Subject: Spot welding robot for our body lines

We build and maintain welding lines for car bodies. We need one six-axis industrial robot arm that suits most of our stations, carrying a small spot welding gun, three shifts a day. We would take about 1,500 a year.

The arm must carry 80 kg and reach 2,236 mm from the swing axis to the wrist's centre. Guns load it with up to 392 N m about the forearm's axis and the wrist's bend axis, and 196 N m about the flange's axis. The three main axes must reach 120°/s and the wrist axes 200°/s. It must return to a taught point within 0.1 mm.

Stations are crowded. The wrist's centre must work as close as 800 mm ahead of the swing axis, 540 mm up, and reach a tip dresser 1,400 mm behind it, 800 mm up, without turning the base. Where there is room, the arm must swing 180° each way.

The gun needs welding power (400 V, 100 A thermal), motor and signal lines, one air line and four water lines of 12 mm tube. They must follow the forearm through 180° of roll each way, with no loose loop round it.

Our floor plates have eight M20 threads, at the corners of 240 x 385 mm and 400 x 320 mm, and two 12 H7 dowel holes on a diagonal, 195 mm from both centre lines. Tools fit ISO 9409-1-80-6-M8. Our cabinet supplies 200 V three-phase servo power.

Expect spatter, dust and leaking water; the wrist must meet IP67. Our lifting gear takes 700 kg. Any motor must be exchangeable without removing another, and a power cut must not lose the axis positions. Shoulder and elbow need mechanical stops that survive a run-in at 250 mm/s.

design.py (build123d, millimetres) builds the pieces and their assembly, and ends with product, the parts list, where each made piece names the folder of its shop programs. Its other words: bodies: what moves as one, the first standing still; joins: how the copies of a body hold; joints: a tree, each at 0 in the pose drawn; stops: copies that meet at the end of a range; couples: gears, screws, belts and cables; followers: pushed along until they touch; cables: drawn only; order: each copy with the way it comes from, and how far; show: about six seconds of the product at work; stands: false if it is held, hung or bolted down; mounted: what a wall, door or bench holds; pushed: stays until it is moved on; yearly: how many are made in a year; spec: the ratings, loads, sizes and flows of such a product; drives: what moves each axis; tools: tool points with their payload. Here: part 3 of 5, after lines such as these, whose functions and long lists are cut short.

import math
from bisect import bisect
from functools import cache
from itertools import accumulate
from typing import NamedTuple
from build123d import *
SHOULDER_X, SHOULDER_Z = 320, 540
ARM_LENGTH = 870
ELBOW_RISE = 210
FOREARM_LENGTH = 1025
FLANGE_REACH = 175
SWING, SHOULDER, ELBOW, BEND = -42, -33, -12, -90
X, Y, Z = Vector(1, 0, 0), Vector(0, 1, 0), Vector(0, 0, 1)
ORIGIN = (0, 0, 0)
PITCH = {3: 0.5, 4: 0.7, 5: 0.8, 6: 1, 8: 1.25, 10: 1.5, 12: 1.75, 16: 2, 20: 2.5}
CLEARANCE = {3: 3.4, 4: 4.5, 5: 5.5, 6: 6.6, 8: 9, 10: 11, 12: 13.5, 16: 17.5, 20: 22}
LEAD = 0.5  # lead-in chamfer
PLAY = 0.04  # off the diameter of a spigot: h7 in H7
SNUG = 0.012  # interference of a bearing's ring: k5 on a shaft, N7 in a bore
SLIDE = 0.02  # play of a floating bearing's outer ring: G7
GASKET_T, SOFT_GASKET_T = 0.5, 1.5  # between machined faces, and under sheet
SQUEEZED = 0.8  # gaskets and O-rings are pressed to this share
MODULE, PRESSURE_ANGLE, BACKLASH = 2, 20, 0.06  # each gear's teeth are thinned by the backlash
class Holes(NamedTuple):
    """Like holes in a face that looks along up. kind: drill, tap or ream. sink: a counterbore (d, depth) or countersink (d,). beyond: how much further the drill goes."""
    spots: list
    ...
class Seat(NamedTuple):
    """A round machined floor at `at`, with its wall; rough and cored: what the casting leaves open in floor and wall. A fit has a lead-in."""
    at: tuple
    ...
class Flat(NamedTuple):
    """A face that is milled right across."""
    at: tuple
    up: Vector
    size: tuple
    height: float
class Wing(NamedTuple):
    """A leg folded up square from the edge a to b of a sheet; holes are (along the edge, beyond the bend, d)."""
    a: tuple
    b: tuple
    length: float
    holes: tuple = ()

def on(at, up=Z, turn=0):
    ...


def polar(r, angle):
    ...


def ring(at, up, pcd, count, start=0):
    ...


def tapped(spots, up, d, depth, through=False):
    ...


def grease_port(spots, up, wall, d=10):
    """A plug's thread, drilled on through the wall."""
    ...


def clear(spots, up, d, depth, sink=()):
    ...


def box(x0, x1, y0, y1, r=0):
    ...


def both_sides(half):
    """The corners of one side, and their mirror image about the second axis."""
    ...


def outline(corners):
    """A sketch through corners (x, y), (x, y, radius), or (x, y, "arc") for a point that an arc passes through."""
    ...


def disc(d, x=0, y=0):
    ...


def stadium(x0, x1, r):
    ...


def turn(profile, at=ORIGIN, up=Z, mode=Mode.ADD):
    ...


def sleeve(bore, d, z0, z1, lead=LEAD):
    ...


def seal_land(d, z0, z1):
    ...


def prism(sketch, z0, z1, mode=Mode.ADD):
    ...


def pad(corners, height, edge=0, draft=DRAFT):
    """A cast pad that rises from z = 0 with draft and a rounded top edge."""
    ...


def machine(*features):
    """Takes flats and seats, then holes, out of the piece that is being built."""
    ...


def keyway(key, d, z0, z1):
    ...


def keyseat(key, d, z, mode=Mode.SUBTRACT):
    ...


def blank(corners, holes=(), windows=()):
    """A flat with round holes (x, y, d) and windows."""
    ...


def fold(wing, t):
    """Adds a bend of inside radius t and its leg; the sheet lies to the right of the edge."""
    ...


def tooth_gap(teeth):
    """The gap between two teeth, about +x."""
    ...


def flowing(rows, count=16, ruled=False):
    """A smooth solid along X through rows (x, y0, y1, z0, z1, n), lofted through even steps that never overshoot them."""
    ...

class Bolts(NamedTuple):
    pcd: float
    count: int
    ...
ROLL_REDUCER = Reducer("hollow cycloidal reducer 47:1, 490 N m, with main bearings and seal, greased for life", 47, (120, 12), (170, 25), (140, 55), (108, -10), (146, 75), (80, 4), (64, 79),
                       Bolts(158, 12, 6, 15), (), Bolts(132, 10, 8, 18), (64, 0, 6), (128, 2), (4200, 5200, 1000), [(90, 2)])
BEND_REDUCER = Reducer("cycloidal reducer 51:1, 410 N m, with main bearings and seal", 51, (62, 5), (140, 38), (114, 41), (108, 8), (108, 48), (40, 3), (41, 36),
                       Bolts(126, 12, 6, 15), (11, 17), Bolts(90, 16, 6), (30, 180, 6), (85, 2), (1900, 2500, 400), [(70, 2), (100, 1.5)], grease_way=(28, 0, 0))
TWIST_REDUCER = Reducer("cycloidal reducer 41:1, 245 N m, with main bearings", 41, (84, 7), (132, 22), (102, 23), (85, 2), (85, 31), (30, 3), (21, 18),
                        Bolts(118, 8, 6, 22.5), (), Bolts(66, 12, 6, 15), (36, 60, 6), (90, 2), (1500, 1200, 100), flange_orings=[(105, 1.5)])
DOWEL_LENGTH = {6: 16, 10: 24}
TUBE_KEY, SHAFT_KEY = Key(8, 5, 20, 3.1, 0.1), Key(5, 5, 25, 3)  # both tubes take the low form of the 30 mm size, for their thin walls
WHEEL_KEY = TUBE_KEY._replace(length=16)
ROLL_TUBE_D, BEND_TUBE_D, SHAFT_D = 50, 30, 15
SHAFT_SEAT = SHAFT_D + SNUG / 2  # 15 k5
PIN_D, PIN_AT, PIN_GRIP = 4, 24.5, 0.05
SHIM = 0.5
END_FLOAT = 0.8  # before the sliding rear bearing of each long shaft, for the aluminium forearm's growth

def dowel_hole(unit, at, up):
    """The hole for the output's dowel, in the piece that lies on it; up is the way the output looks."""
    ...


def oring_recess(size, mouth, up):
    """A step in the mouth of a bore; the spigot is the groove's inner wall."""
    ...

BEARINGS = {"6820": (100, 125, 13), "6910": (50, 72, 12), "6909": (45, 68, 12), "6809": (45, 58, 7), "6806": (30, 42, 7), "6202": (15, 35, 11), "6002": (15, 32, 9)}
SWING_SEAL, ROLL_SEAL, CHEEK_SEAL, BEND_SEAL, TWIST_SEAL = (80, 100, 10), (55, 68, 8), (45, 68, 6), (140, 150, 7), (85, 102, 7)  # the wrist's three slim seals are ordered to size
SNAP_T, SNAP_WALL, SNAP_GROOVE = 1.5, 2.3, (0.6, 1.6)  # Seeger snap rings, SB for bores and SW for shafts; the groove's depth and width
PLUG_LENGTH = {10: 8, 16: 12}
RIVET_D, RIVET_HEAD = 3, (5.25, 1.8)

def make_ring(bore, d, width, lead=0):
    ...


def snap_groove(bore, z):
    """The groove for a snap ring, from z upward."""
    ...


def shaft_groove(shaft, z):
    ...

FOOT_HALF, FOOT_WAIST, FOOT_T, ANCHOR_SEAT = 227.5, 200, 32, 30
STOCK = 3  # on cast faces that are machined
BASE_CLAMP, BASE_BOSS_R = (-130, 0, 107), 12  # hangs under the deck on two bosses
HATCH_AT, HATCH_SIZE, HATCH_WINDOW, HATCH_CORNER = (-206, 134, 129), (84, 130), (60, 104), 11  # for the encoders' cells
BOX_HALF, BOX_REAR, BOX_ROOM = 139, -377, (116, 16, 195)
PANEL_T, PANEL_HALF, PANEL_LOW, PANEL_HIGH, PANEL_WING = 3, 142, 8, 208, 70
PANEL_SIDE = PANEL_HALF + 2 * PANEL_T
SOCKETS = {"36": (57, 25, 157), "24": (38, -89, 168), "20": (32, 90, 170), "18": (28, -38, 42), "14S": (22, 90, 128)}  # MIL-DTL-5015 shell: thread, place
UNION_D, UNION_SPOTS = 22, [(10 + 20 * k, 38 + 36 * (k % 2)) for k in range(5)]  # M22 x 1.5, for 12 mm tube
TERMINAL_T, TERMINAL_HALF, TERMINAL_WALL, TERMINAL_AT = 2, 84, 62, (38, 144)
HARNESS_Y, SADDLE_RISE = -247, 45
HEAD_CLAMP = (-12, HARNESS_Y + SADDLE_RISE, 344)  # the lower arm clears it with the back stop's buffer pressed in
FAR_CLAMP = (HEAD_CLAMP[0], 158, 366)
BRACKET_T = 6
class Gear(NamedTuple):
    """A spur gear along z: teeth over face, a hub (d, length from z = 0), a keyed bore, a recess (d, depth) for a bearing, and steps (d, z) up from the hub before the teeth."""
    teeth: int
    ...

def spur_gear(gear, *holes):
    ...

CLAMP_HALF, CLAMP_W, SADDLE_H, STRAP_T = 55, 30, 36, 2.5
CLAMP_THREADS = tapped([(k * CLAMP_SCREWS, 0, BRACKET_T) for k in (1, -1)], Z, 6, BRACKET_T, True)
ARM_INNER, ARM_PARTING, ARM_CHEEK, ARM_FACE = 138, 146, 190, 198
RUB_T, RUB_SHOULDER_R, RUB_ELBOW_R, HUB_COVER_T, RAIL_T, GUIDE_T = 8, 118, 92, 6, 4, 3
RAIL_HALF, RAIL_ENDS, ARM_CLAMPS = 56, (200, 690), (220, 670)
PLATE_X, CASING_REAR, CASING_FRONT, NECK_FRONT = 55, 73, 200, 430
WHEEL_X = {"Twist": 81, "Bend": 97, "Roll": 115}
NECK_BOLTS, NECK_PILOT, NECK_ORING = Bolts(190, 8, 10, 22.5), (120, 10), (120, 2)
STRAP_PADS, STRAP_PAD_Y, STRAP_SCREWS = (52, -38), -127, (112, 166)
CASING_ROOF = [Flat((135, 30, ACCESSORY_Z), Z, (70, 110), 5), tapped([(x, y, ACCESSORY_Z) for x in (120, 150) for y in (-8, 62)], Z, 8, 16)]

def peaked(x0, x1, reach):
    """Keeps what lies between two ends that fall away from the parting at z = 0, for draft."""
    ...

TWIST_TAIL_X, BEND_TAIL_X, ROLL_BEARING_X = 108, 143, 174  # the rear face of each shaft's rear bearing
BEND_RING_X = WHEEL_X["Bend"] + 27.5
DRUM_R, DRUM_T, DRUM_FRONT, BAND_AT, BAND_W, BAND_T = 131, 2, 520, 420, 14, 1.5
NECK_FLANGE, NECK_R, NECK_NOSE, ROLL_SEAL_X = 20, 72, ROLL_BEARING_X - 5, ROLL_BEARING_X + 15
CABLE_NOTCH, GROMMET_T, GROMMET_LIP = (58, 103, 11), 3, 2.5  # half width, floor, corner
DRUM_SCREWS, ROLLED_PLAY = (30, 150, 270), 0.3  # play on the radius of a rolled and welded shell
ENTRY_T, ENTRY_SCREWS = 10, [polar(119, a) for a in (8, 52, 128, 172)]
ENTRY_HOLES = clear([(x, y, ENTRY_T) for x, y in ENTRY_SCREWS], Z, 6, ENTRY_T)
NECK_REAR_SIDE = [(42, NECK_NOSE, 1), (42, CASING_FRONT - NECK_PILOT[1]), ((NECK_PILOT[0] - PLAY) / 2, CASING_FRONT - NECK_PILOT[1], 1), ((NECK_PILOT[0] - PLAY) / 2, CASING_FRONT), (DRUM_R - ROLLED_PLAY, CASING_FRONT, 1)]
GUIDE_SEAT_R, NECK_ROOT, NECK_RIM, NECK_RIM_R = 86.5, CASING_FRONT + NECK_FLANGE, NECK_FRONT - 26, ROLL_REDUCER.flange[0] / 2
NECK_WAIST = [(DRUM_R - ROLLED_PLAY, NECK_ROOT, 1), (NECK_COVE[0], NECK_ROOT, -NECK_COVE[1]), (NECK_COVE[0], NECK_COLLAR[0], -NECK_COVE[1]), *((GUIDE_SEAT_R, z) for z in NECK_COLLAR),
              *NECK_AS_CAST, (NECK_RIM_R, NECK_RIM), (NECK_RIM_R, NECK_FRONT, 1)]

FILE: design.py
NECK_BORES = [(ROLL_REDUCER.spigot[0] / 2, NECK_FRONT, LEAD), (ROLL_REDUCER.spigot[0] / 2, NECK_FRONT - 13), (0, NECK_FRONT - 13),
              (0, ROLL_SEAL_X + ROLL_SEAL[2]), (ROLL_SEAL[1] / 2, ROLL_SEAL_X + ROLL_SEAL[2]), (ROLL_SEAL[1] / 2, ROLL_BEARING_X + 12, LEAD),
              ((BEARINGS["6910"][1] - SNUG) / 2, ROLL_BEARING_X + 12), ((BEARINGS["6910"][1] - SNUG) / 2, NECK_NOSE, LEAD)]
NECK_CORE = [(0, 128), (31, 133), (31, 212), (NECK_R - 10, 275, -30), (NECK_R - 10, NECK_FRONT - 50), (57, NECK_FRONT - 25), (57, NECK_FRONT + 35), (0, NECK_FRONT + 40)]
NECK_GROOVE = snap_groove(BEARINGS["6910"][1], ROLL_BEARING_X - SNAP_GROOVE[1])
NECK_HOLES = [clear(NECK_BOLTS.spots((0, 0, CASING_FRONT)), -Z, 10, NECK_FLANGE), tapped([(x, y, CASING_FRONT) for x, y in ENTRY_SCREWS], -Z, 6, NECK_FLANGE, True)]
NECK_FRONT_HOLES = tapped(ROLL_REDUCER.case_bolts.spots((0, 0, NECK_FRONT)), Z, 6, 22)
DRUM_EARTH = 40  # the angle of the screw that bonds drum and neck to earth, on spots masked from the coats
# A loop guide has three screws, so far from its end; the one at the angle where the wraps start also holds the bundle's clip
WRAP_START, GUIDE_SCREWS, GUIDE_EDGE = 135, (60, 180, 300), 7
GUIDE_AT = {"casing": (NECK_ROOT + 22, Z), "forearm": (NECK_FRONT + ROLL_REDUCER.output[1] + GUIDE_EDGE, -Z)}


def radial_taps(r, z, angles, d, depth):
    return [tapped([(*polar(r, a), z)], Vector(polar(1, a)), d, depth) for a in angles]


def guide_taps(body):
    return radial_taps(GUIDE_SEAT_R, GUIDE_AT[body][0], [WRAP_START + a - 180 for a in GUIDE_SCREWS], 6, 16)


NECK_RIM_HOLES = radial_taps(DRUM_R, CASING_FRONT + NECK_FLANGE / 2, DRUM_SCREWS, 5, 11)
NECK_EARTH, = radial_taps(DRUM_R, CASING_FRONT + NECK_FLANGE / 2, [DRUM_EARTH], 6, 15)


def notch_outline(more=0):
    half, floor, corner = CABLE_NOTCH
    return outline(box(-half - more, half + more, floor - more, floor + 40, corner + more))


def make_neck():
    with BuildPart() as piece:
        turn([*NECK_REAR_SIDE, *NECK_WAIST, *NECK_BORES])
        turn(NECK_CORE, mode=Mode.SUBTRACT)
        turn(NECK_GROOVE, mode=Mode.SUBTRACT)
        prism(notch_outline(), CASING_FRONT, NECK_ROOT, Mode.SUBTRACT)
        machine(*NECK_HOLES, NECK_FRONT_HOLES, *NECK_RIM_HOLES, NECK_EARTH, *guide_taps("casing"))
    return piece.part


def make_grommet():
    """Lines the notch and the drum's edge over it; casing and drum press its lips flat where they meet them"""
    opening = lambda more: notch_outline(more) & disc(2 * (DRUM_R + more))
    rear, front = CASING_FRONT - GROMMET_T, NECK_ROOT + GROMMET_T
    with BuildPart() as piece:
        prism(opening(GROMMET_LIP) - disc(2 * CABLE_NOTCH[1] + 5), rear, CASING_FRONT)
        prism(opening(0), CASING_FRONT, NECK_ROOT)
        prism(opening(GROMMET_LIP) & disc(2 * DRUM_R), NECK_ROOT, front)
        prism(opening(-GROMMET_T), rear, front, Mode.SUBTRACT)
    return piece.part


def rolled_shell(r, t, z0, z1, holes, slit=0):
    """A rolled sheet with its seam on +x, welded or open by the slit's angle; holes are (angle, z, d)."""
    with BuildPart() as piece:
        revolve(Plane.XZ * outline(box(r, r + t, z0, z1)), -Axis.Z, 360 - slit)
        machine(*(Holes([(*polar(r + t, a), z)], Vector(polar(1, a)), d, t + 1) for a, z, d in holes))
    return piece.part


DRUM_HOLES = [(a, CASING_FRONT + NECK_FLANGE / 2, CLEARANCE[6 if a == DRUM_EARTH else 5]) for a in (*DRUM_SCREWS, DRUM_EARTH)]
BAND_HOLES = [(a, BAND_AT, RIVET_D + 0.2) for a in (90, 270)]
BAND_R = DRUM_R + DRUM_T + ROLLED_PLAY
BAND_GRIP = round(BAND_R + BAND_T - DRUM_R + 0.1, 1)


def make_drum():
    return rolled_shell(DRUM_R, DRUM_T, CASING_FRONT, DRUM_FRONT, DRUM_HOLES + BAND_HOLES)


def make_drum_band():
    return rolled_shell(BAND_R, BAND_T, BAND_AT - BAND_W / 2, BAND_AT + BAND_W / 2, BAND_HOLES)


# The liner is slit, and springs against the drum; the rivets' heads lie sunk in its holes, and keep it in place.
LINER_T, LINER_ENDS, LINER_SLIT = 2, (NECK_ROOT + GROMMET_T + 1, DRUM_FRONT), 2
LINER_HOLES = [(a, z, RIVET_HEAD[0] + 0.25) for a, z, _ in BAND_HOLES]


def make_drum_liner():
    return rolled_shell(DRUM_R - LINER_T, LINER_T, *LINER_ENDS, LINER_HOLES, LINER_SLIT)


# In the drum the lines are one sleeved bundle (along the axis, radially), clipped to the neck and to the forearm. Between the clips it winds forward
# round the fixed guide, turns in a loop, and winds back round the forearm's guide. The loop rolls half as far as the forearm turns,
# so each leg wraps 10 to 370 degrees
WRAP_SIZE, WRAP_LEG, WRAP_PITCH = (48, 36), 190, 54
WRAP_CLIP_W, WRAP_CLIP_T, WRAP_CLIP_FOOT = 20, 1.5, 32
GUIDE_R, GUIDE_WALL, GUIDE_GAP = GUIDE_SEAT_R + ROLLED_PLAY, 1.5, 4
GUIDE_FACE = GUIDE_R + GUIDE_WALL
GUIDE_ENDS = (-GUIDE_EDGE, (GUIDE_AT["forearm"][0] - GUIDE_AT["casing"][0] - GUIDE_GAP) / 2)
GUIDE_HOLES = [(a, 0, CLEARANCE[6]) for a in GUIDE_SCREWS]
WRAP_R = GUIDE_FACE + WRAP_CLIP_T + WRAP_SIZE[1] / 2
FLIGHT_BAR, FLIGHT_START, FLIGHT_SWEEP = (25, 3), 12, 354
FLIGHT_R = GUIDE_FACE + FLIGHT_BAR[0] / 2
FLIGHT_Z = WRAP_CLIP_FOOT - (WRAP_SIZE[0] + FLIGHT_BAR[1]) / 2 + WRAP_PITCH * FLIGHT_START / 360


def make_loop_guide():
    return rolled_shell(GUIDE_R, GUIDE_WALL, *GUIDE_ENDS, GUIDE_HOLES)


def flight_path(hand):
    return Edge.make_helix(WRAP_PITCH, WRAP_PITCH * FLIGHT_SWEEP / 360, FLIGHT_R, lefthand=hand < 0)


def flight(hand):
    """Flat bar wound on edge; hand is 1 for a right-hand helix."""
    path = flight_path(hand)
    with BuildPart() as piece:
        with BuildSketch(Plane(path @ 0, x_dir=X, z_dir=path % 0)):
            Rectangle(*FLIGHT_BAR)
        sweep(path=path, is_frenet=True)
    return piece.part


def make_rear_flight():
    return flight(1)


def make_front_flight():
    return flight(-1)


def make_loop_clip():
    (width, height), t = WRAP_SIZE, WRAP_CLIP_T
    eye = lambda more: Plane.XZ * Pos(WRAP_CLIP_FOOT, height / 2 + t) * outline(stadium((height - width) / 2, (width - height) / 2, height / 2 + more))
    with BuildPart() as piece:
        extrude(blank(box(-GUIDE_EDGE, WRAP_CLIP_FOOT, -WRAP_CLIP_W / 2, WRAP_CLIP_W / 2), [(0, 0, 6.4)]), t)
        extrude(eye(t), WRAP_CLIP_W / 2, both=True)
        extrude(eye(0), WRAP_CLIP_W / 2, both=True, mode=Mode.SUBTRACT)
    return piece.part


def entry_blank():
    half, inner = CABLE_NOTCH[0] + GROMMET_T, 108
    corner = math.degrees(math.acos(half / inner))
    side = [(half, 150, 12), polar(inner, corner), (*polar(inner, 30), "arc"), polar(inner, -5), (133, -9, 3), (133, 84, 40), (44, 200, 20)]
    return outline(both_sides(side))


def make_entry_plate():
    with BuildPart() as piece:
        extrude(entry_blank(), ENTRY_T)
        machine(ENTRY_HOLES)
    return piece.part


SUPPORT_T, SUPPORT_WING = 4, Wing((108, 107), (164, 107), 35)  # keeps the sleeve off the casing


def support_blank():
    return blank([(108, -4, 3), (164, -4, 3), SUPPORT_WING.b, SUPPORT_WING.a], [(x, -y, CLEARANCE[8]) for x, y, _ in CASING_ROOF[1].spots if y < 0])


def make_harness_support():
    with BuildPart() as piece:
        extrude(support_blank(), SUPPORT_T)
        fold(SUPPORT_WING, SUPPORT_T)
    return piece.part


POST_AT, POST_D, POST_EYE = (44, 10), 28, 16.2  # the post is welded into bracket and bar
POST_TOP, POST_PIN = STRAP_PAD_Y - HARNESS_Y - SADDLE_RISE - BRACKET_T, POST_EYE / 2 - 0.2
CLAMP_POST = [(0, BRACKET_T - 4), (POST_PIN, BRACKET_T - 4, LEAD), (POST_PIN, BRACKET_T), (POST_D / 2, BRACKET_T), (POST_D / 2, POST_TOP), (POST_PIN, POST_TOP), (POST_PIN, POST_TOP + 4, LEAD), (0, POST_TOP + 4)]


def elbow_bracket_blank():
    """Behind the harness its lower edge is cut back, for the lower arm's dog"""
    high, low = STRAP_PADS
    corners = [(-12, low - 6, 20), (44, low - 6, 5), (44, low - 28, 12), (72, low - 28, 14), (72, low - 12), (180, low - 12, 3), (180, low + 12, 3), (62, low + 12, 5), (62, high - 12, 5), (180, high - 12, 3), (180, high + 12, 3), (-12, high + 12, 20)]
    return blank(corners, [(*POST_AT, POST_EYE), *((x, z, CLEARANCE[8]) for x in STRAP_SCREWS for z in STRAP_PADS)])


def make_elbow_bracket():
    with BuildPart() as piece:
        extrude(elbow_bracket_blank(), BRACKET_T)
    return piece.part


def make_clamp_post():
    with BuildPart() as piece:
        turn(CLAMP_POST)
    return piece.part


def clamp_bar_blank():
    return blank(box(-CLAMP_HALF, CLAMP_HALF, -20, 20, 4), [(0, 0, POST_EYE)])


def make_clamp_bar():
    with BuildPart() as piece:
        extrude(clamp_bar_blank(), BRACKET_T)
        machine(CLAMP_THREADS)
    return piece.part


# ---------------------------------------------------------------- long shafts
class Mitre(NamedTuple):
    """A straight mitre gear with its apex at the origin; face is measured along the cone, and the hub (d, back) along z."""
    teeth: int
    face: float
    hub: tuple
    bore: float


BEND_MITRE, TUBE_MITRE, TWIST_MITRE = Mitre(28, 9, (44, 48), BEND_TUBE_D), Mitre(28, 9, (44, 66), 27), Mitre(20, 9, (24, 29.5), SHAFT_D)
BEND_MITRE_KEY, TUBE_MITRE_KEY = 36, 54.5
BEND_MITRE_HOLE, TUBE_MITRE_HOLE = (tapped([(0, BEND_MITRE.hub[0] / 2, z)], Y, 5, 8, True) for z in (BEND_MITRE_KEY, TUBE_MITRE_KEY))
MITRE_SEAT, SHAFT_TIP = TWIST_MITRE.hub[1] + SHIM, 15
# Bend tube and twist shaft are located at the front, by a 6809 on the tube's mitre gear, with a shoulder and a snap ring to each of its rings, and a 6002 inside it. Their rear bearings slide.
MITRE_BEARING, MITRE_RIB = 36.5, MITRE_SEAT + BEARINGS["6002"][2]  # from the wrist's centre
MITRE_RING = MITRE_BEARING + BEARINGS["6809"][2]
BEND_BEARING_X = FOREARM_LENGTH - MITRE_RING
ROLL_SOCKET = 24
ROLL_TUBE_SEATS = ((BEARINGS["6806"][1] + SLIDE) / 2, (ROLL_TUBE_D + SNUG) / 2)
ROLL_TUBE_REAR, ROLL_TUBE_FRONT = BEND_TAIL_X + 1, NECK_FRONT - ROLL_REDUCER.spigot[1] + ROLL_SOCKET
BEND_TUBE_STOCK, TWIST_STOCK = (32, 20), 16
BEND_TUBE_ENDS = (BEND_RING_X - 4, FOREARM_LENGTH - MITRE_RIB - 3)
BEND_TUBE_STEPS = (BEND_TAIL_X + BEARINGS["6806"][2], FOREARM_LENGTH - TUBE_MITRE.hub[1])
BEND_KEYS = {WHEEL_KEY: BEND_TAIL_X - 9, TUBE_KEY: FOREARM_LENGTH - TUBE_MITRE_KEY}
BEND_TUBE_GROOVE = shaft_groove(BEND_TUBE_D, BEND_RING_X - SNAP_GROOVE[1])
STEADY_D, STEADY_W, STEADY_AT = 22, 20, BEND_TUBE_ENDS[1] - 105  # with the 6002, the bush takes the moment of the overhung twist mitre
ROLL_TUBE = [(20, BEND_TUBE_STEPS[0] + END_FLOAT), (ROLL_TUBE_SEATS[0], BEND_TUBE_STEPS[0] + END_FLOAT), (ROLL_TUBE_SEATS[0], ROLL_TUBE_REAR, LEAD),
             (ROLL_TUBE_SEATS[1], ROLL_TUBE_REAR, LEAD), (ROLL_TUBE_SEATS[1], ROLL_BEARING_X + 12), (ROLL_SEAL[0] / 2, ROLL_BEARING_X + 12, LEAD),
             (ROLL_SEAL[0] / 2, ROLL_TUBE_FRONT - ROLL_SOCKET - 1, LEAD), ((ROLL_TUBE_D - PLAY) / 2, ROLL_TUBE_FRONT - ROLL_SOCKET - 1), ((ROLL_TUBE_D - PLAY) / 2, ROLL_TUBE_FRONT, 1), (20, ROLL_TUBE_FRONT)]
ROLL_KEYS, ROLL_TUBE_LAND = (ROLL_BEARING_X - 11.5, ROLL_TUBE_FRONT - 12), (ROLL_BEARING_X + 12, ROLL_BEARING_X + 30)
TWIST_ENDS = (WHEEL_X["Twist"] + 0.5, FOREARM_LENGTH - SHAFT_TIP)
TWIST_STEPS = (TWIST_TAIL_X + BEARINGS["6202"][2] + SHIM, FOREARM_LENGTH - MITRE_RIB + SHIM)
TWIST_KEY = TWIST_TAIL_X - 13
TWIST_SHAFT_HOLES = [tapped([(0, 0, TWIST_ENDS[0])], -Z, 5, 12), Holes([(SHAFT_D / 2 + LEAD, 0, FOREARM_LENGTH - PIN_AT)], X, PIN_D, SHAFT_D + 2 * LEAD, "ream")]


def make_roll_tube():
    with BuildPart() as piece:
        turn(ROLL_TUBE)
        seal_land(ROLL_SEAL[0], *ROLL_TUBE_LAND)
        for z in ROLL_KEYS:
            keyseat(TUBE_KEY, ROLL_TUBE_D, z)
    return piece.part


def stepped(ends, steps, d, middle):
    return [(d / 2, ends[0], 0.3), (d / 2, steps[0]), (middle / 2, steps[0]), (middle / 2, steps[1]), (d / 2, steps[1]), (d / 2, ends[1], 0.3)]


def make_bend_tube():
    (d, bore), (rear, front) = BEND_TUBE_STOCK, BEND_TUBE_ENDS
    with BuildPart() as piece:
        turn([(bore / 2, rear), *stepped(BEND_TUBE_ENDS, BEND_TUBE_STEPS, BEND_TUBE_D + SNUG, d), (STEADY_D / 2, front), (STEADY_D / 2, STEADY_AT), (bore / 2, STEADY_AT)])
        turn(BEND_TUBE_GROOVE, mode=Mode.SUBTRACT)
        for size, z in BEND_KEYS.items():
            keyseat(size, BEND_TUBE_D, z)
    return piece.part


def make_twist_shaft():
    with BuildPart() as piece:
        turn([(0, TWIST_ENDS[0]), *stepped(TWIST_ENDS, TWIST_STEPS, SHAFT_SEAT, TWIST_STOCK), (0, TWIST_ENDS[1])])
        keyseat(SHAFT_KEY, SHAFT_D, TWIST_KEY)
        machine(*TWIST_SHAFT_HOLES)
    return piece.part


def make_steady_bush():
    return make_ring(TWIST_STOCK + 0.05, STEADY_D + 0.03, STEADY_W, LEAD)


def make_roll_input():
    rear, collar, r = -ROLL_REDUCER.spigot[1], ROLL_REDUCER.carrier[1] - 0.1, ROLL_REDUCER.bore[0] / 2 - 0.1
    with BuildPart() as piece:
        turn([(ROLL_TUBE_D / 2, rear, LEAD), (r + 4, rear), (r + 4, collar), (r, collar), (r, 70), (18, 70), (18, rear + ROLL_SOCKET + 0.5), (ROLL_TUBE_D / 2, rear + ROLL_SOCKET + 0.5)])
        keyway(TUBE_KEY, ROLL_TUBE_D, rear, rear + ROLL_SOCKET)
    return piece.part


def cone_point(mitre, height, share=1.0):
    """(r, z) of a point that stands height above the pitch cone, at a share of the cone's length."""
    r = MODULE * mitre.teeth / 2
    return share * (r + height / math.sqrt(2)), share * (r - height / math.sqrt(2))


def toe(mitre):
    return 1 - mitre.face * math.sqrt(2) / (MODULE * mitre.teeth)


def mitre_profile(mitre):
    (hub, back), heel, nose = mitre.hub, cone_point(mitre, -1.5 * MODULE), cone_point(mitre, -1.5 * MODULE, toe(mitre))
    return [(mitre.bore / 2, nose[1], 0.3), nose, cone_point(mitre, MODULE, toe(mitre)), cone_point(mitre, MODULE), heel, (hub / 2, heel[1]), (hub / 2, back, LEAD), (mitre.bore / 2, back, LEAD)]


def mitre_gaps(mitre):
    """Tooth gaps after Tredgold: the gap of the back cone's spur gear, shrinking toward the apex."""
    back_cone = Plane((0, 0, MODULE * mitre.teeth), x_dir=(1, 0, -1), z_dir=(1, 0, 1))
    gap = (back_cone * tooth_gap(mitre.teeth * math.sqrt(2))).outer_wire()
    one = Solid.make_loft([gap.scale(share, about=ORIGIN) for share in (toe(mitre) - 0.03, 1.03)], ruled=True)
    return [Rot(0, 0, (k + 0.5) * 360 / mitre.teeth) * one for k in range(mitre.teeth)]


def make_bend_mitre():
    with BuildPart() as piece:
        turn(mitre_profile(BEND_MITRE))
        add(mitre_gaps(BEND_MITRE), mode=Mode.SUBTRACT)
        keyway(TUBE_KEY, BEND_TUBE_D, 0, BEND_MITRE.hub[1])
        machine(BEND_MITRE_HOLE)
    return piece.part

def make_tube_mitre():
    (hub, back), shoulder, relief = TUBE_MITRE.hub, MITRE_BEARING - SHIM, MITRE_RIB + 2
    with BuildPart() as piece:
        turn(mitre_profile(TUBE_MITRE))
        turn(sleeve(hub - 2, 49, 30, shoulder, 0))
        turn(sleeve(hub - 2, BEARINGS["6809"][0] + SNUG, shoulder - 1, MITRE_RING + 4.5, 0.4))
        turn(shaft_groove(BEARINGS["6809"][0], MITRE_RING), mode=Mode.SUBTRACT)
        add(mitre_gaps(TUBE_MITRE), mode=Mode.SUBTRACT)
        for d, z0, z1 in ((BEARINGS["6002"][1] - SNUG, 0, MITRE_RIB), (36, relief, relief + 2), (BEND_TUBE_D, relief, back)):
            prism(disc(d), z0, z1, Mode.SUBTRACT)
        mouths = piece.edges().filter_by(GeomType.CIRCLE).filter_by(lambda edge: edge.radius < 17).sort_by(Axis.Z)
        chamfer([mouths[0], mouths[-1]], LEAD)
        keyway(TUBE_KEY, BEND_TUBE_D, relief + 1, back)
        machine(TUBE_MITRE_HOLE)
    return piece.part


MITRE_PIN_HOLE = Holes([(TWIST_MITRE.hub[0] / 2, 0, PIN_AT)], X, PIN_D, TWIST_MITRE.hub[0], "ream")


def make_twist_mitre():
    with BuildPart() as piece:
        turn(mitre_profile(TWIST_MITRE))
        add(mitre_gaps(TWIST_MITRE), mode=Mode.SUBTRACT)
        machine(MITRE_PIN_HOLE)
    return piece.part


# ---------------------------------------------------------------- forearm
FOREARM_REAR = NECK_FRONT + ROLL_REDUCER.output[1]
FOREARM_HUB, FOREARM_COVE = FOREARM_REAR + 35, (50.5, 5)  # the hub carries the front loop guide; the root's turned radius and its fillet
FOREARM_FLANGE, FOREARM_FLANGE_R, FOREARM_R = FOREARM_HUB + 18, 98, 46
WRIST_AT = (FOREARM_LENGTH, 0, 0)
KNUCKLE_R, KNUCKLE_NEAR, KNUCKLE_FAR, KNUCKLE_BORE = 54, -44, 50, 62
CAP_SEAT = FOREARM_LENGTH + 33
RING_R, RING_T, RING_REAR, RING_BORE, RING_BOLTS = 146, 2, 512, 168, Bolts(184, 6, 5)
FITTINGS = {"Union": (UNION_D, 24), "Welding socket": (UNION_D, 24), "Earth post": (UNION_D, 24), **{f"Socket {shell}": (d, 18) for shell, (d, _, _) in SOCKETS.items()}}  # thread, depth behind the face
FITTING_R = 121
# The earth post is bare brass, and is clamped on a spot of the ring that is masked from the coat; no pole's plug fits it.
RING_FITTINGS = [*(("Union", 53 - 17 * k) for k in range(5)), ("Socket 20", -35), ("Socket 20", -57), ("Socket 18", -78), ("Socket 14S", -96), ("Welding socket", 104), ("Welding socket", 87), ("Earth post", 70)]
FOREARM_PADS = [(620, 57, 44), (810, 64, 30)]  # place, top, length
FOREARM_ROWS = [(570, -46, 46, -46, 46, 2), (700, -46, 46, -47, 46, 2.1), (830, -45, 45, -47, 44, 2.2), (890, -40, 40, -36, 36, 2.6), (940, -39, 39, -36, 36.5, 2.8), (FOREARM_LENGTH - 25, -38, 40, -38, 38, 2.8)]
FOREARM_END = [(0, FOREARM_REAR + 5), (ROLL_REDUCER.pilot[0] / 2, FOREARM_REAR + 5), (ROLL_REDUCER.pilot[0] / 2, FOREARM_REAR, LEAD), (GUIDE_SEAT_R, FOREARM_REAR, 1), (GUIDE_SEAT_R, FOREARM_HUB),
               (FOREARM_FLANGE_R, FOREARM_HUB, 1), (FOREARM_FLANGE_R, FOREARM_FLANGE), (0, FOREARM_FLANGE)]
FOREARM_COLLAR = [(0, FOREARM_FLANGE - 2), (55, FOREARM_FLANGE - 2), (55, FOREARM_FLANGE + 6), (48.5, FOREARM_FLANGE + 14, -10), (FOREARM_R - 1, FOREARM_FLANGE + 30), (0, FOREARM_FLANGE + 30)]
FOREARM_ROOT = [(FOREARM_COVE[0], FOREARM_FLANGE, -FOREARM_COVE[1]), (60, FOREARM_FLANGE), (60, FOREARM_FLANGE + 14), (FOREARM_COVE[0], FOREARM_FLANGE + 14)]
FOREARM_CORE = [(0, FOREARM_REAR - 45), (26, FOREARM_REAR - 40), (26, 590), (36, 780), (36, 820), (26, 880), (26, FOREARM_LENGTH + 90), (0, FOREARM_LENGTH + 95)]
FOREARM_HOLES = [clear(ROLL_REDUCER.output_bolts.spots((FOREARM_REAR, 0, 0), X), -X, 8, FOREARM_FLANGE - FOREARM_REAR), dowel_hole(ROLL_REDUCER, (FOREARM_REAR, 0, 0), X)]
FOREARM_TAPS = [tapped(RING_BOLTS.spots((FOREARM_HUB, 0, 0), X), -X, 5, FOREARM_FLANGE - FOREARM_HUB, True),
                *(hole._replace(spots=[Plane.YZ.from_local_coords(*hole.spots)], up=Plane.YZ.from_local_coords(hole.up)) for hole in guide_taps("forearm"))]
KNUCKLE_NEAR_SIDE = [Seat((FOREARM_LENGTH, KNUCKLE_NEAR, 0), -Y, 146, 7), Seat((FOREARM_LENGTH, 33, 0), -Y, KNUCKLE_BORE, 33 - KNUCKLE_NEAR, 0, True), tapped(BEND_REDUCER.case_bolts.spots((FOREARM_LENGTH, KNUCKLE_NEAR, 0), -Y), -Y, 6, 15.5)]
KNUCKLE_FAR_SIDE = [Seat((FOREARM_LENGTH, KNUCKLE_FAR, 0), Y, 112, 7), Seat((FOREARM_LENGTH, KNUCKLE_FAR - 18, 0), Y, BEARINGS["6909"][1] - SNUG, 18, 0, True)]
KNUCKLE_FRONT = [Seat((CAP_SEAT + 11, 0, 0), X, KNUCKLE_BORE + 2, 28, 50), Seat((CAP_SEAT, 0, 0), X, KNUCKLE_BORE, 11, 50, True), Seat((CAP_SEAT - 63, 0, 0), X, KNUCKLE_BORE - 2, 63, 50),
                 Seat((BEND_BEARING_X + 8, 0, 0), X, BEARINGS["6809"][1] + 0.1, 6, 50), Seat((BEND_BEARING_X, 0, 0), X, BEARINGS["6809"][1] - SNUG, 8, 50, True)]
KNUCKLE_GROOVE = snap_groove(BEARINGS["6809"][1], FOREARM_LENGTH - MITRE_BEARING)
PLIERS_WINDOW = Seat((FOREARM_LENGTH - 28, -24, 0), -Y, 20, -24 - KNUCKLE_NEAR)  # to the ends of that snap ring, under the bend reducer
KNUCKLE_GREASE = grease_port([(FOREARM_LENGTH, 0, KNUCKLE_R - 2)], Z, 23)  # the bend axis's outlet
KNUCKLE_SPOTFACE = Seat(KNUCKLE_GREASE.spots[0], Z, 18, 4)
CLIP_SCREWS = [(FOREARM_PADS[1][0], y, FOREARM_PADS[1][1]) for y in (-11, 11)]
FOREARM_ROOF = [*(Flat((x, 0, top), Z, (length + 12, 56), STOCK) for x, top, length in FOREARM_PADS), tapped([(FOREARM_PADS[0][0] + x, y, FOREARM_PADS[0][1]) for x in (-10, 10) for y in (-11, 11)], Z, 8, 13), tapped(CLIP_SCREWS, Z, 6, 12)]


@cache
def forearm_body():
    with BuildPart() as piece:
        add(flowing(FOREARM_ROWS, 14))
        turn(FOREARM_COLLAR, ORIGIN, X)
        turn([(0, -KNUCKLE_FAR - 6), (45, -KNUCKLE_FAR - 2), (KNUCKLE_R, -42, -6), (KNUCKLE_R, 14, -6), (70, 27, -4), (70, 2 - KNUCKLE_NEAR), (0, 6.5 - KNUCKLE_NEAR)], WRIST_AT, -Y)
        fillet(piece.edges(Select.NEW), 6)
        for x, top, length in FOREARM_PADS:
            with Locations((x, 0, 30)):
                add(pad(box(-length / 2 - 6, length / 2 + 6, -27, 27, 12), top + STOCK - 30, draft=11))
                fillet(piece.edges(Select.NEW), 6)
    return piece.part


def make_forearm():
    with BuildPart() as piece:
        add(forearm_body())
        turn(FOREARM_END, ORIGIN, X)
        turn(FOREARM_ROOT, ORIGIN, X, Mode.SUBTRACT)
        turn(FOREARM_CORE, ORIGIN, X, Mode.SUBTRACT)
        turn(KNUCKLE_GROOVE, ORIGIN, X, Mode.SUBTRACT)
        machine(*FOREARM_HOLES, *FOREARM_TAPS, *KNUCKLE_NEAR_SIDE, *KNUCKLE_FAR_SIDE, *KNUCKLE_FRONT, PLIERS_WINDOW, KNUCKLE_SPOTFACE, KNUCKLE_GREASE, *FOREARM_ROOF)
    return piece.part


RING_HOLES = [*((*polar(FITTING_R, angle), FITTINGS[name][0] + 0.5) for name, angle in RING_FITTINGS), *((s.X, s.Y, CLEARANCE[5]) for s in RING_BOLTS.spots())]
RING_CORNER = 4


def make_end_ring():
    inner, front = RING_R - RING_T, FOREARM_FLANGE + RING_T
    with BuildPart() as piece:
        turn([(RING_BORE / 2, FOREARM_FLANGE), (inner, FOREARM_FLANGE, -RING_CORNER), (inner, RING_REAR), (RING_R, RING_REAR), (RING_R, front, -RING_CORNER - RING_T), (RING_BORE / 2, front)])
        machine(*(Holes([(x, y, front)], Z, d, RING_T) for x, y, d in RING_HOLES))
    return piece.part


CLIP_T, CLIP_WING = 2, Wing((-23, -19), (-23, 19), 14, ((11, 7, 5), (27, 7, 5)))


def clip_blank():
    return blank([CLIP_WING.a, (16, -19, 3), (16, 19, 3), CLIP_WING.b], [(0, y, CLEARANCE[6]) for _, y, _ in CLIP_SCREWS])


def make_tie_bracket():
    with BuildPart() as piece:
        extrude(clip_blank(), CLIP_T)
        fold(CLIP_WING, CLIP_T)
    return piece.part


# ---------------------------------------------------------------- wrist: x from the wrist's centre to the flange
SPUR_TEETH = 44
CROSS_CENTRES = MODULE * SPUR_TEETH
YOKE_NEAR, YOKE_FAR = KNUCKLE_NEAR - 2, KNUCKLE_FAR + 2
COVER_R, COVER_SEAT, COVER_BOLTS = 90, -86, Bolts(166, 12, 6, 15)
CHEEK_R, CHEEK_FLOOR, CHEEK_STEP, CHEEK_TOP = 60, 66, 77, 103
BARREL_R, BARREL_FRONT = 66, 126
CARTRIDGE_D, CARTRIDGE_BOLTS, CARTRIDGE_FLANGE = 45, Bolts(57, 4, 5), 6
COVER_ORING, CARTRIDGE_ORING = (150, 2), (CARTRIDGE_D, 1.5)
CHEEK_SCREWS = [(x + u, v) for x, turned in ((0, 180), (CROSS_CENTRES, 0)) for u, v in (polar(CHEEK_R - 5.5, turned + a) for a in (-90, -30, 30, 90))]
BEND_SEAL_Z = 52
TWIST_GREASE = [grease_port([(108, -79, 0)], -Y, 59), grease_port([(108, 0, BARREL_R + 3)], Z, 49)]  # inlet and outlet, each in a boss
CHEEK_BORE = Seat((0, YOKE_FAR - 1, 0), Y, CARTRIDGE_D, CHEEK_FLOOR - YOKE_FAR + 1, 0, True)
YOKE_NEAR_SIDE = [Seat((0, COVER_SEAT, 0), -Y, 2 * COVER_R + 4, 6, 134), Seat((0, -BEND_SEAL_Z, 0), -Y, BEND_SEAL[1], -BEND_SEAL_Z - COVER_SEAT, 134, True),
                  Seat((0, YOKE_NEAR + 1, 0), -Y, BEND_SEAL[0] + 4, YOKE_NEAR + 1 + BEND_SEAL_Z, 134), oring_recess(COVER_ORING, (0, COVER_SEAT, 0), -Y),
                  tapped(COVER_BOLTS.spots((0, COVER_SEAT, 0), -Y), -Y, COVER_BOLTS.d, 22)]
YOKE_FAR_SIDE = [Flat((CROSS_CENTRES / 2, CHEEK_TOP, 0), Y, (CROSS_CENTRES + 2 * CHEEK_R + 4, 2 * CHEEK_R + 4), 5), *(Seat((x, CHEEK_FLOOR, 0), Y, 68, CHEEK_STEP - CHEEK_FLOOR + 0.5) for x in (0, CROSS_CENTRES)),
                 Seat((CROSS_CENTRES, 6, 0), Y, CARTRIDGE_D, CHEEK_FLOOR - 6, 0, True), oring_recess(CARTRIDGE_ORING, (0, CHEEK_FLOOR, 0), Y),
                 tapped([s for x in (0, CROSS_CENTRES) for s in CARTRIDGE_BOLTS.spots((x, CHEEK_FLOOR, 0), Y)], Y, 5, 9.4), tapped([(x, CHEEK_TOP, z) for x, z in CHEEK_SCREWS], Y, 5, 12)]
YOKE_FRONT = [Seat((BARREL_FRONT, 0, 0), X, 2 * BARREL_R + 4, 24), Seat((BARREL_FRONT - 7.5, 0, 0), X, TWIST_REDUCER.spigot[0], 7.5, 0, True), Seat((CROSS_CENTRES + 4, 0, 0), X, 44, 27),
              tapped(TWIST_REDUCER.case_bolts.spots((BARREL_FRONT, 0, 0), X), X, 6, 16.5)]


@cache
def yoke_body():
    gap = [(-100, YOKE_NEAR), (73, YOKE_NEAR, 3), (73, -24, 4), (57, -11, 4), (57, YOKE_FAR, 3), (-100, YOKE_FAR)]
    wedge = [(50, 0), (58, -13), (91, -60, 12), (116, -60), (116, 60), (91, 60, 12), (58, 13)]
    shoulder = [(0, -72), (104, -68, 16), (108, 0), (104, 68, 16), (0, 72)]
    with BuildPart() as piece:
        for corners, y0, y1 in ((stadium(0, CROSS_CENTRES, CHEEK_R), YOKE_FAR - 4, CHEEK_TOP + 4), (shoulder, -77, -38)):
            add(Solid.extrude(Plane.XZ.offset(1 - y0) * outline(corners), Y * (y1 - y0 + 2)) & Plane(ORIGIN, x_dir=Y, z_dir=Z) * peaked(y0, y1, 160))
        turn([(0, 40), (COVER_R, 40), (COVER_R, 2 - COVER_SEAT), (0, 10 - COVER_SEAT)], ORIGIN, -Y)
        extrude(Plane.XZ.offset(50) * outline([(x, 0.97 * z, *r) for x, z, *r in wedge]), 106, dir=Y)
        turn([(0, 85), (52, 88), (BARREL_R, 100, -8), (BARREL_R, BARREL_FRONT + 2), (0, BARREL_FRONT + 7)], ORIGIN, X)
        for holes in TWIST_GREASE:
            turn([(0, -16), (12, -16), (11, -0.5, -1), (0, 0)], holes.spots[0], holes.up)
        half = Solid.extrude_taper(outline(gap), Z * 95, -1.1)
        add([half, half.mirror(Plane.XY)], mode=Mode.SUBTRACT)
    return piece.part


@cache
def yoke_cores():
    with BuildPart() as near:
        turn([(0, 20), (69, 26), (69, 118), (0, 124)], ORIGIN, -Y)
    with BuildPart() as far:
        extrude(Plane.XZ.offset(-CHEEK_STEP) * outline(stadium(0, CROSS_CENTRES, CHEEK_R - 11)), 70, dir=Y)
        add(Plane(ORIGIN, x_dir=Y, z_dir=Z) * peaked(0, CHEEK_STEP + 69, 160), mode=Mode.INTERSECT)
        turn([(0, -19), (19, -19, -8), (19, CHEEK_STEP + 1), (0, CHEEK_STEP + 1)], (CROSS_CENTRES, 0, 0), Y)
        turn([(0, CROSS_CENTRES), (17, CROSS_CENTRES), (18, 185), (0, 186)], ORIGIN, X)
    return near.part, far.part


def make_tilting_housing():
    with BuildPart() as piece:
        add(yoke_body())
        add(list(yoke_cores()), mode=Mode.SUBTRACT)
        machine(*YOKE_NEAR_SIDE, *YOKE_FAR_SIDE, CHEEK_BORE, *YOKE_FRONT, *TWIST_GREASE)
    return piece.part


# Pieces along the bend axis have z outward from the middle plane; those along the twist axis have z toward the flange.
BEND_OUTPUT = BEND_REDUCER.output[1] - KNUCKLE_NEAR
COVER_CROWN, COVER_SPIGOT, COVER_SPIGOT_R = 110, 78, (BEND_SEAL[1] - PLAY) / 2
BEND_COVER = [(0, BEND_OUTPUT + 4), (BEND_REDUCER.pilot[0] / 2, BEND_OUTPUT + 4), (BEND_REDUCER.pilot[0] / 2, BEND_OUTPUT, LEAD), (60, BEND_OUTPUT), (60, -COVER_SEAT, LEAD),
              (71, -COVER_SEAT), (71, COVER_SPIGOT, LEAD), (COVER_SPIGOT_R, COVER_SPIGOT, LEAD), (COVER_SPIGOT_R, -COVER_SEAT), (COVER_R, -COVER_SEAT, LEAD),
              (COVER_R, 97, -3), (76, 98), (58, 105), (56, COVER_CROWN, -2), (0, COVER_CROWN)]
COVER_PLUG = (6, 16, COVER_CROWN)
BEND_COVER_HOLES = [clear(BEND_REDUCER.output_bolts.spots((0, 0, COVER_CROWN)), Z, 6, COVER_CROWN - BEND_OUTPUT, (11, 7)), clear(COVER_BOLTS.spots((0, 0, 98)), Z, COVER_BOLTS.d, 98 + COVER_SEAT, (11, 6.5)),
                    tapped([COVER_PLUG], Z, 10, COVER_CROWN - BEND_OUTPUT, True)]
BEND_COVER_DOWEL = dowel_hole(BEND_REDUCER, (0, 0, BEND_OUTPUT), Z)


def make_bend_cover():
    with BuildPart() as piece:
        turn(BEND_COVER)
        machine(*BEND_COVER_HOLES, BEND_COVER_DOWEL)
    return piece.part


GEAR_COVER_T, GEAR_COVER_EDGE = 6, 1
GEAR_COVER_PLUGS = [(CROSS_CENTRES / 2, k * 32, GEAR_COVER_T) for k in (1, -1)]  # inlet and outlet
GEAR_COVER_HOLES = [clear([(x, y, GEAR_COVER_T) for x, y in CHEEK_SCREWS], Z, 5, GEAR_COVER_T), tapped(GEAR_COVER_PLUGS, Z, 10, GEAR_COVER_T, True)]


def make_gear_cover():
    with BuildPart() as piece:
        extrude(outline(stadium(0, CROSS_CENTRES, CHEEK_R)), GEAR_COVER_T)
        chamfer(piece.faces().sort_by(Axis.Z)[-1].edges(), GEAR_COVER_EDGE)
        machine(*GEAR_COVER_HOLES)
    return piece.part


def gasket_blank():
    return blank(stadium(0, CROSS_CENTRES, CHEEK_R), [(x, y, CLEARANCE[5]) for x, y in CHEEK_SCREWS], [stadium(0, CROSS_CENTRES, CHEEK_R - 11)])


def make_gasket():
    with BuildPart() as piece:
        extrude(gasket_blank(), GASKET_T)
    return piece.part


CROSS_BEARINGS = (MITRE_SEAT, 57)
SPUR_Z, CARTRIDGE_SEAT = CROSS_BEARINGS[1] + BEARINGS["6202"][2], (BEARINGS["6202"][1] - SNUG) / 2
CARTRIDGE = [(CARTRIDGE_SEAT, MITRE_SEAT, LEAD), (CARTRIDGE_D / 2 - 0.01, MITRE_SEAT, 1), (CARTRIDGE_D / 2 - 0.01, CHEEK_FLOOR), (33, CHEEK_FLOOR, LEAD), (33, CHEEK_FLOOR + CARTRIDGE_FLANGE, LEAD),
             (15, CHEEK_FLOOR + CARTRIDGE_FLANGE, LEAD), (15, SPUR_Z), (CARTRIDGE_SEAT, SPUR_Z)]
WRIST_SPUR = Gear(SPUR_TEETH, (15, 27), (24, 27), SHAFT_D, SHAFT_KEY)
CROSS_END = SPUR_Z + WRIST_SPUR.hub[1] - 0.5
CROSS_SHAFT, CROSS_KEY = sleeve(0, SHAFT_SEAT, SHAFT_TIP, CROSS_END), SPUR_Z + 13
CROSS_SHAFT_HOLES = [tapped([(0, 0, CROSS_END)], Z, 5, 12), Holes([(SHAFT_D / 2 + LEAD, 0, PIN_AT)], X, PIN_D, SHAFT_D + 2 * LEAD, "ream")]
BEARING_SPACER = sleeve(SHAFT_D + 0.2, 20, CROSS_BEARINGS[0] + BEARINGS["6202"][2], CROSS_BEARINGS[1], 0.3)


def make_cartridge():
    with BuildPart() as piece:
        turn(CARTRIDGE)
        machine(CARTRIDGE_HOLES)
    return piece.part


CARTRIDGE_HOLES = clear(CARTRIDGE_BOLTS.spots((0, 0, CHEEK_FLOOR + CARTRIDGE_FLANGE)), Z, 5, CARTRIDGE_FLANGE)


def make_cross_shaft():
    with BuildPart() as piece:
        turn(CROSS_SHAFT)
        keyseat(SHAFT_KEY, SHAFT_D, CROSS_KEY)
        machine(*CROSS_SHAFT_HOLES)
    return piece.part


def make_bearing_spacer():
    with BuildPart() as piece:
        turn(BEARING_SPACER)
    return piece.part


def make_wrist_spur():
    return spur_gear(WRIST_SPUR)


def make_bend_input():
    tip, step = BEND_MITRE_KEY - 12 + KNUCKLE_NEAR, BEND_MITRE.hub[1] + SHIM + KNUCKLE_NEAR
    with BuildPart() as piece:
        turn([(0, tip), (BEND_TUBE_D / 2, tip, LEAD), (BEND_TUBE_D / 2, step), (BEND_REDUCER.bore[0] / 2 - 0.1, step), (BEND_REDUCER.bore[0] / 2 - 0.1, BEND_REDUCER.bore[1] - 0.5), (0, BEND_REDUCER.bore[1] - 0.5)])
        keyseat(TUBE_KEY, BEND_TUBE_D, BEND_MITRE_KEY + KNUCKLE_NEAR)
    return piece.part


def make_twist_input():
    apex = CROSS_CENTRES - BARREL_FRONT
    with BuildPart() as piece:
        turn([(0, apex + SHAFT_TIP), (SHAFT_D / 2, apex + SHAFT_TIP, LEAD), (SHAFT_D / 2, apex + MITRE_SEAT), (TWIST_REDUCER.bore[0] / 2 - 0.1, apex + MITRE_SEAT), (TWIST_REDUCER.bore[0] / 2 - 0.1, TWIST_REDUCER.bore[1] - 0.5), (0, TWIST_REDUCER.bore[1] - 0.5)])
        machine(Holes([(SHAFT_D / 2, 0, apex + PIN_AT)], X, PIN_D, SHAFT_D))
    return piece.part


# Tool flange to ISO 9409-1-80-6-M8: spigot 100 h6, bore 50 H7, dowel holes 8 H7 and 6 H7.
FLANGE_D, FLANGE_BORE, FLANGE_PCD = 100, 50, 80
TWIST_OUTPUT = BARREL_FRONT + TWIST_REDUCER.output[1]
FLANGE_FACE = (0, 0, FLANGE_REACH)
TOOL_FLANGE = [(0, TWIST_OUTPUT + 4), (TWIST_REDUCER.pilot[0] / 2, TWIST_OUTPUT + 4), (TWIST_REDUCER.pilot[0] / 2, TWIST_OUTPUT, LEAD), (FLANGE_D / 2, TWIST_OUTPUT, LEAD), (FLANGE_D / 2, FLANGE_REACH, LEAD),
               (FLANGE_BORE / 2, FLANGE_REACH, LEAD), (FLANGE_BORE / 2, FLANGE_REACH - 6), (0, FLANGE_REACH - 6)]
FLANGE_HOLES = [tapped(ring(FLANGE_FACE, Z, FLANGE_PCD, 6, 30), Z, 8, FLANGE_REACH - TWIST_OUTPUT, True),  # threads run right through
                clear(TWIST_REDUCER.output_bolts.spots(FLANGE_FACE), Z, 6, FLANGE_REACH - TWIST_OUTPUT, (11, 7)),
                Holes([(FLANGE_PCD / 2, 0, FLANGE_REACH)], Z, 8, 14, "ream", False), Holes([(-FLANGE_PCD / 2, 0, FLANGE_REACH)], Z, 6, 10, "ream", False)]
FLANGE_DOWEL = dowel_hole(TWIST_REDUCER, (0, 0, TWIST_OUTPUT), Z)
SEAL_RING_Z = BARREL_FRONT + TWIST_REDUCER.flange[1]
SEAL_RING_TOP, SEAL_RING_SEAT = FLANGE_REACH - 8, 8
SEAL_RING = [(TWIST_SEAL[1] / 2, SEAL_RING_Z, LEAD), (BARREL_R, SEAL_RING_Z, LEAD), (BARREL_R, SEAL_RING_Z + SEAL_RING_SEAT - 1), (BARREL_R - 4, SEAL_RING_Z + SEAL_RING_SEAT + 1), (BARREL_R - 6, SEAL_RING_TOP, 1), (TWIST_SEAL[1] / 2, SEAL_RING_TOP, LEAD)]
SEAL_RING_HOLES = clear(TWIST_REDUCER.case_bolts.spots((0, 0, SEAL_RING_TOP)), Z, 6, SEAL_RING_TOP - SEAL_RING_Z, (12, SEAL_RING_TOP - SEAL_RING_Z - SEAL_RING_SEAT))


def make_tool_flange():
    with BuildPart() as piece:
        turn(TOOL_FLANGE)
        machine(*FLANGE_HOLES, FLANGE_DOWEL)
    return piece.part


def make_seal_ring():
    with BuildPart() as piece:
        turn(SEAL_RING)
        machine(SEAL_RING_HOLES)
    return piece.part


# ---------------------------------------------------------------- frames
ANCHOR_LENGTH, ANCHOR_WASHER, LOCK_WASHER = 60, (21, 37, 3), (20.2, 33.6, 4)
ANCHOR_GRIP = ANCHOR_WASHER[2] + LOCK_WASHER[2]
# All heights count from the mounting face. It lies on the user's steel floor plate, which takes the anchor screws; their tips stand at z = 0.
SITE = Pos(0, 0, ANCHOR_LENGTH - ANCHOR_GRIP - ANCHOR_SEAT)
BASE = Rot(0, 0, -SWING)
HEAD = Location()
UPRIGHT = Pos(SHOULDER_X, 0, SHOULDER_Z) * Rot(0, SHOULDER, 0)
ARM = UPRIGHT * on(ORIGIN, -Y)
CASING = UPRIGHT * Pos(0, 0, ARM_LENGTH) * Rot(0, -ELBOW, 0) * Pos(0, 0, ELBOW_RISE)
AXIAL = CASING * on(ORIGIN, X)
WRIST = CASING * Pos(WRIST_AT) * Rot(0, -BEND, 0)
NEAR, FAR, TWIST = WRIST * on(ORIGIN, -Y), WRIST * on(ORIGIN, Y), WRIST * on(ORIGIN, X)
GASKET_GAP = SQUEEZED * SOFT_GASKET_T
PANEL_X = BOX_REAR - GASKET_GAP - PANEL_T
PANEL = BASE * on((PANEL_X, 0, 0), X)
UTILITY = BASE * on((PANEL_X, -PANEL_SIDE, 0), -Y)
TERMINAL = BASE * Plane((PANEL_X + TERMINAL_AT[0], PANEL_SIDE, TERMINAL_AT[1]), x_dir=-X, z_dir=Y).location
HATCH = BASE * on(Vector(HATCH_AT) + Y * (GASKET_GAP + PANEL_T), -Y)
BRACKET = CASING * on((0, STRAP_PAD_Y, 0), -Y)
POST = BRACKET * Pos(*POST_AT) * Rot(0, 0, SHOULDER - ELBOW)
CLAMPS = [("head", on(FAR_CLAMP, Y, -90)), ("head", on(HEAD_CLAMP, -Y, 90)), *(("lower arm", ARM * Pos(0, y, ARM_FACE + RAIL_T)) for y in ARM_CLAMPS), ("casing", POST * Pos(0, 0, POST_TOP + BRACKET_T)),
          ("base", BASE * on(BASE_CLAMP, -Z, -90))]

# ---------------------------------------------------------------- pieces
BLUE, BLACK, BEIGE, STEEL, ZINC = "#1f6fd0 paint", "#141414 paint", "#b5ad98 paint", "steel", "zinc steel"
IRON, CAST_ALU, ALU, SHEET, MILD, TEMPERED, C45 = ("ductile iron", "aluminium A356", "aluminium 6061-T6", "steel DC01", "mild steel S235", "alloy steel 42CrMo4", "steel C45")
MADE = [(IRON, BLUE, ["Base", "Turning head", "Lower arm"]),
        (CAST_ALU, BLUE, ["Elbow casing", "Neck", "Forearm", "Tilting housing"]),  # as cast, with walls, threads and washers sized for that (yield 85 MPa, 50 in fatigue): the ageing oven takes no A356
        (ALU, BLUE, ["Motor plate", "Bend cover", "Gear cover", "Seal ring", "Entry plate"]),
        (ALU, "black anodised aluminium", ["Clamp saddle", "Tube collar"]),
        (TEMPERED, STEEL, ["Centre gear", "Swing pinion", "Roll pinion", "Bend pinion", "Twist pinion", "Roll wheel", "Bend wheel", "Twist wheel", "Wrist spur"]),
        (TEMPERED, STEEL, ["Roll tube", "Bend tube", "Twist shaft", "Cross shaft"]),
        (C45, "blackened steel", ["Cartridge", "Bearing spacer"]),
        (C45, "#b9a04a zinc steel", ["Tool flange", "Stop lever", "Lever bush"]),
        (MILD, ZINC, ["Cable tube", "Tube flange", "Hub cover", "Rear flight", "Front flight"]),
        (MILD, BLACK, ["Head bracket", "Arm rail", "Shoulder guide", "Clamp post", "Clamp bar"]),
        ("structural steel S355", BLACK, ["Elbow bracket", "Harness support"]),
        (SHEET, BLACK, ["Utility bracket", "Tie bracket", "Drum", "Drum band", "End ring"]),
        (SHEET, BLUE, ["Connector plate", "Battery cover"]),
        (SHEET, BEIGE, ["Terminal box", "Terminal end", "Terminal lid"]),
        (SHEET, ZINC, ["Clamp strap", "Loop guide"]),
        ("FR4", "green plastic", ["Battery board"]),
        ("HDPE", "white plastic", ["Shoulder rub plate", "Elbow rub plate", "Rub sleeve"]),
        ("PP", "black plastic", ["Drum liner"]),
        (ALU, "anodised aluminium", ["Guide spacer"]),
        ("rubber NBR", "black rubber", ["Gasket", "Plate gasket", "Tube gasket", "Panel gasket", "Lid gasket", "Battery gasket", "Harness cuff", "Base cuff"])]
PIECES = {name: {"folder": name.lower().replace(" ", "_"), "material": material, "finish": finish} for material, finish, names in MADE for name in names}
PLACES, BODIES, ORDER = {}, {"base": []}, []


LOOP_D, LOOP_T, LOOP_W, LOOP_X = 28, 2, 20, -28
LOOP_SCREW = tapped(CASING_ROOF[1].spots[1:2], Z, 8, 0)


def make_cable_clip():
    r = LOOP_D / 2 + LOOP_T
    with BuildPart() as piece:
        extrude(blank(box(LOOP_X + 4, 10, -LOOP_W / 2, LOOP_W / 2), [(0, 0, 8.4)]), LOOP_T)
        turn(sleeve(LOOP_D, 2 * r, -LOOP_W / 2, LOOP_W / 2, 0), (LOOP_X, 0, r), Y)
    return piece.part


def point(frame, at=ORIGIN):
    return [round(v, 4) for v in (SITE * frame * Pos(at)).position]


def way(frame, direction=Z):
    return [round(v, 7) for v in (frame * Pos(direction)).position - frame.position]


def up_by(frame, z, turn=0):
    return frame * Pos(0, 0, z) * Rot(0, 0, turn)


def thread(male, d, pitch, at, run):
    return {"male": male, "d": d, "pitch": pitch, "from": list(Vector(at)), "to": list(Vector(at) + run)}


def threads(holes):
    return [thread(False, holes.d, PITCH[holes.d], spot, holes.up * -holes.depth) for spot in holes.spots]


def buy(name, what, finish=None, **more):
    PIECES[name] = {"bought": what, **({"finish": finish} if finish else {}), **more}
    return name


def put(name, body, *places):
    """Places copies of a piece on a body, and gives their names."""
    before = len(PLACES.setdefault(name, []))
    PLACES[name] += places
    copies = [f"{name}-{before + k + 1}" for k in range(len(places))]
    BODIES.setdefault(body, []).extend(copies)
    return copies


def step(copies, frame, direction=Z, travel=40):
    return {"put": copies, "from": way(frame, direction), "travel": travel}


def moves(copies, frame, *path):
    return {"put": copies, "path": [way(frame, move) for move in path]}


def group(name, first, *steps):
    return {"group": name, "steps": [{"put": first}, *steps]}


# Screws of reducers and motors are of class 12.9. All screws are set with medium threadlocker.
# In or on cast aluminium they are tightened less: M5 4 N m (4 kN), M6 12 N m (11 kN), M8 18 N m (12 kN), M10 65 N m (35 kN);
# on the forearm's washers 30 N m (20 kN) and on the neck's 45 N m (24 kN). In iron and steel they take the full torque of their class;
# only the M5 in the ends of twist shaft and cross shafts, which pull against a mitre gear's cross pin, take 4 N m.
SCREW_KINDS = {"Screw": ("ISO4762", "blackened steel"), "Painted screw": ("ISO4762", BLUE), "Plated screw": ("ISO4762", ZINC), "Button screw": ("ISO7380", ZINC), "Sunk screw": ("ISO10642", ZINC), "Set screw": ("ISO4026", "blackened steel")}


def screws(body, frame, holes, length, grip, kind="Screw", travel=0):
    """The step that drives a screw into each tapped hole, through grip of other pieces."""
    standard, finish = SCREW_KINDS[kind]
    name = buy(f"{kind} M{holes.d}x{length}", f"{standard} M{holes.d}x{length}", finish)
    return step(put(name, body, *(frame * on(Vector(spot) + holes.up * grip, holes.up) for spot in holes.spots)), frame, holes.up, travel or length + 5)

def washers(body, frame, holes, grip):
    """Thick, wide washers for a ring of screws that bear on cast aluminium; each comes in from the side."""
    name, middle = buy(f"Washer M{holes.d}", f"DIN 7349 hardened washer M{holes.d}", ZINC, material="steel"), sum(holes.spots, Vector()) / len(holes.spots)
    return [moves(put(name, body, frame * on(spot + holes.up * grip, holes.up)), frame, holes.up * 5, (spot - middle) * 2) for spot in holes.spots]


def dowel(body, frame, d, length):
    return step(put(buy(f"Dowel {d}x{length}", f"ISO2338 {d}x{length}"), body, frame), frame, Z, length + 5)


def grease_plugs(body, frame, *sets, name="Grease plug"):
    d = sets[0].d
    buy(name, f"hexagon socket plug M{d} x {PLUG_LENGTH[d]}, sealant-coated", ZINC, material="steel", grams=d ** 3 // 250, threads=[thread(True, d, PITCH[d], ORIGIN, Z * -PLUG_LENGTH[d])])
    return [step(put(name, body, *(frame * on(spot, holes.up) for spot in holes.spots)), frame, holes.up, 15) for holes in sets]


JOINS = []


def join(a, b, how="press"):
    JOINS.append([a, b, how])


def diamond_pin(d, body, frame, at, up, seat, mate=ORIGIN):
    """Pressed into its seat with the lands square to the line from its mate, the pilot or round dowel that centres the joint."""
    place = frame * Plane(at, x_dir=(at.X - mate[0], at.Y - mate[1]), z_dir=up).location
    name = buy(f"Diamond pin {d}", f"hardened diamond locating pin {d} x {DOWEL_LENGTH[d]}, shank ground to p6", STEEL, material="steel")
    pin = put(name, body, place)
    join(pin[0], seat)
    return step(pin, place, Z, DOWEL_LENGTH[d] + 5)


def bearing(number, frame, inner, outer):
    """inner, outer: the body of that ring, and the copy that it is pressed on; None where it slides."""
    bore, d, width = BEARINGS[number]
    what = f"BEARING {number}" if bore < 20 else f"{'open' if number == '6910' else 'sealed'} ball bearing {number}, {bore} x {d} x {width}"
    grams = {side: round(share * (d * d - bore * bore) * width) for side, share in (("inner", 0.0013), ("outer", 0.0029))}
    rings = [put(buy(f"Bearing {number} {side}", what, STEEL, material="steel", grams=grams[side]), body, frame)[0] for side, (body, _) in (("inner", inner), ("outer", outer))]
    for copy, (_, seat) in zip(rings, (inner, outer)):
        if seat:
            join(copy, seat)
    return rings
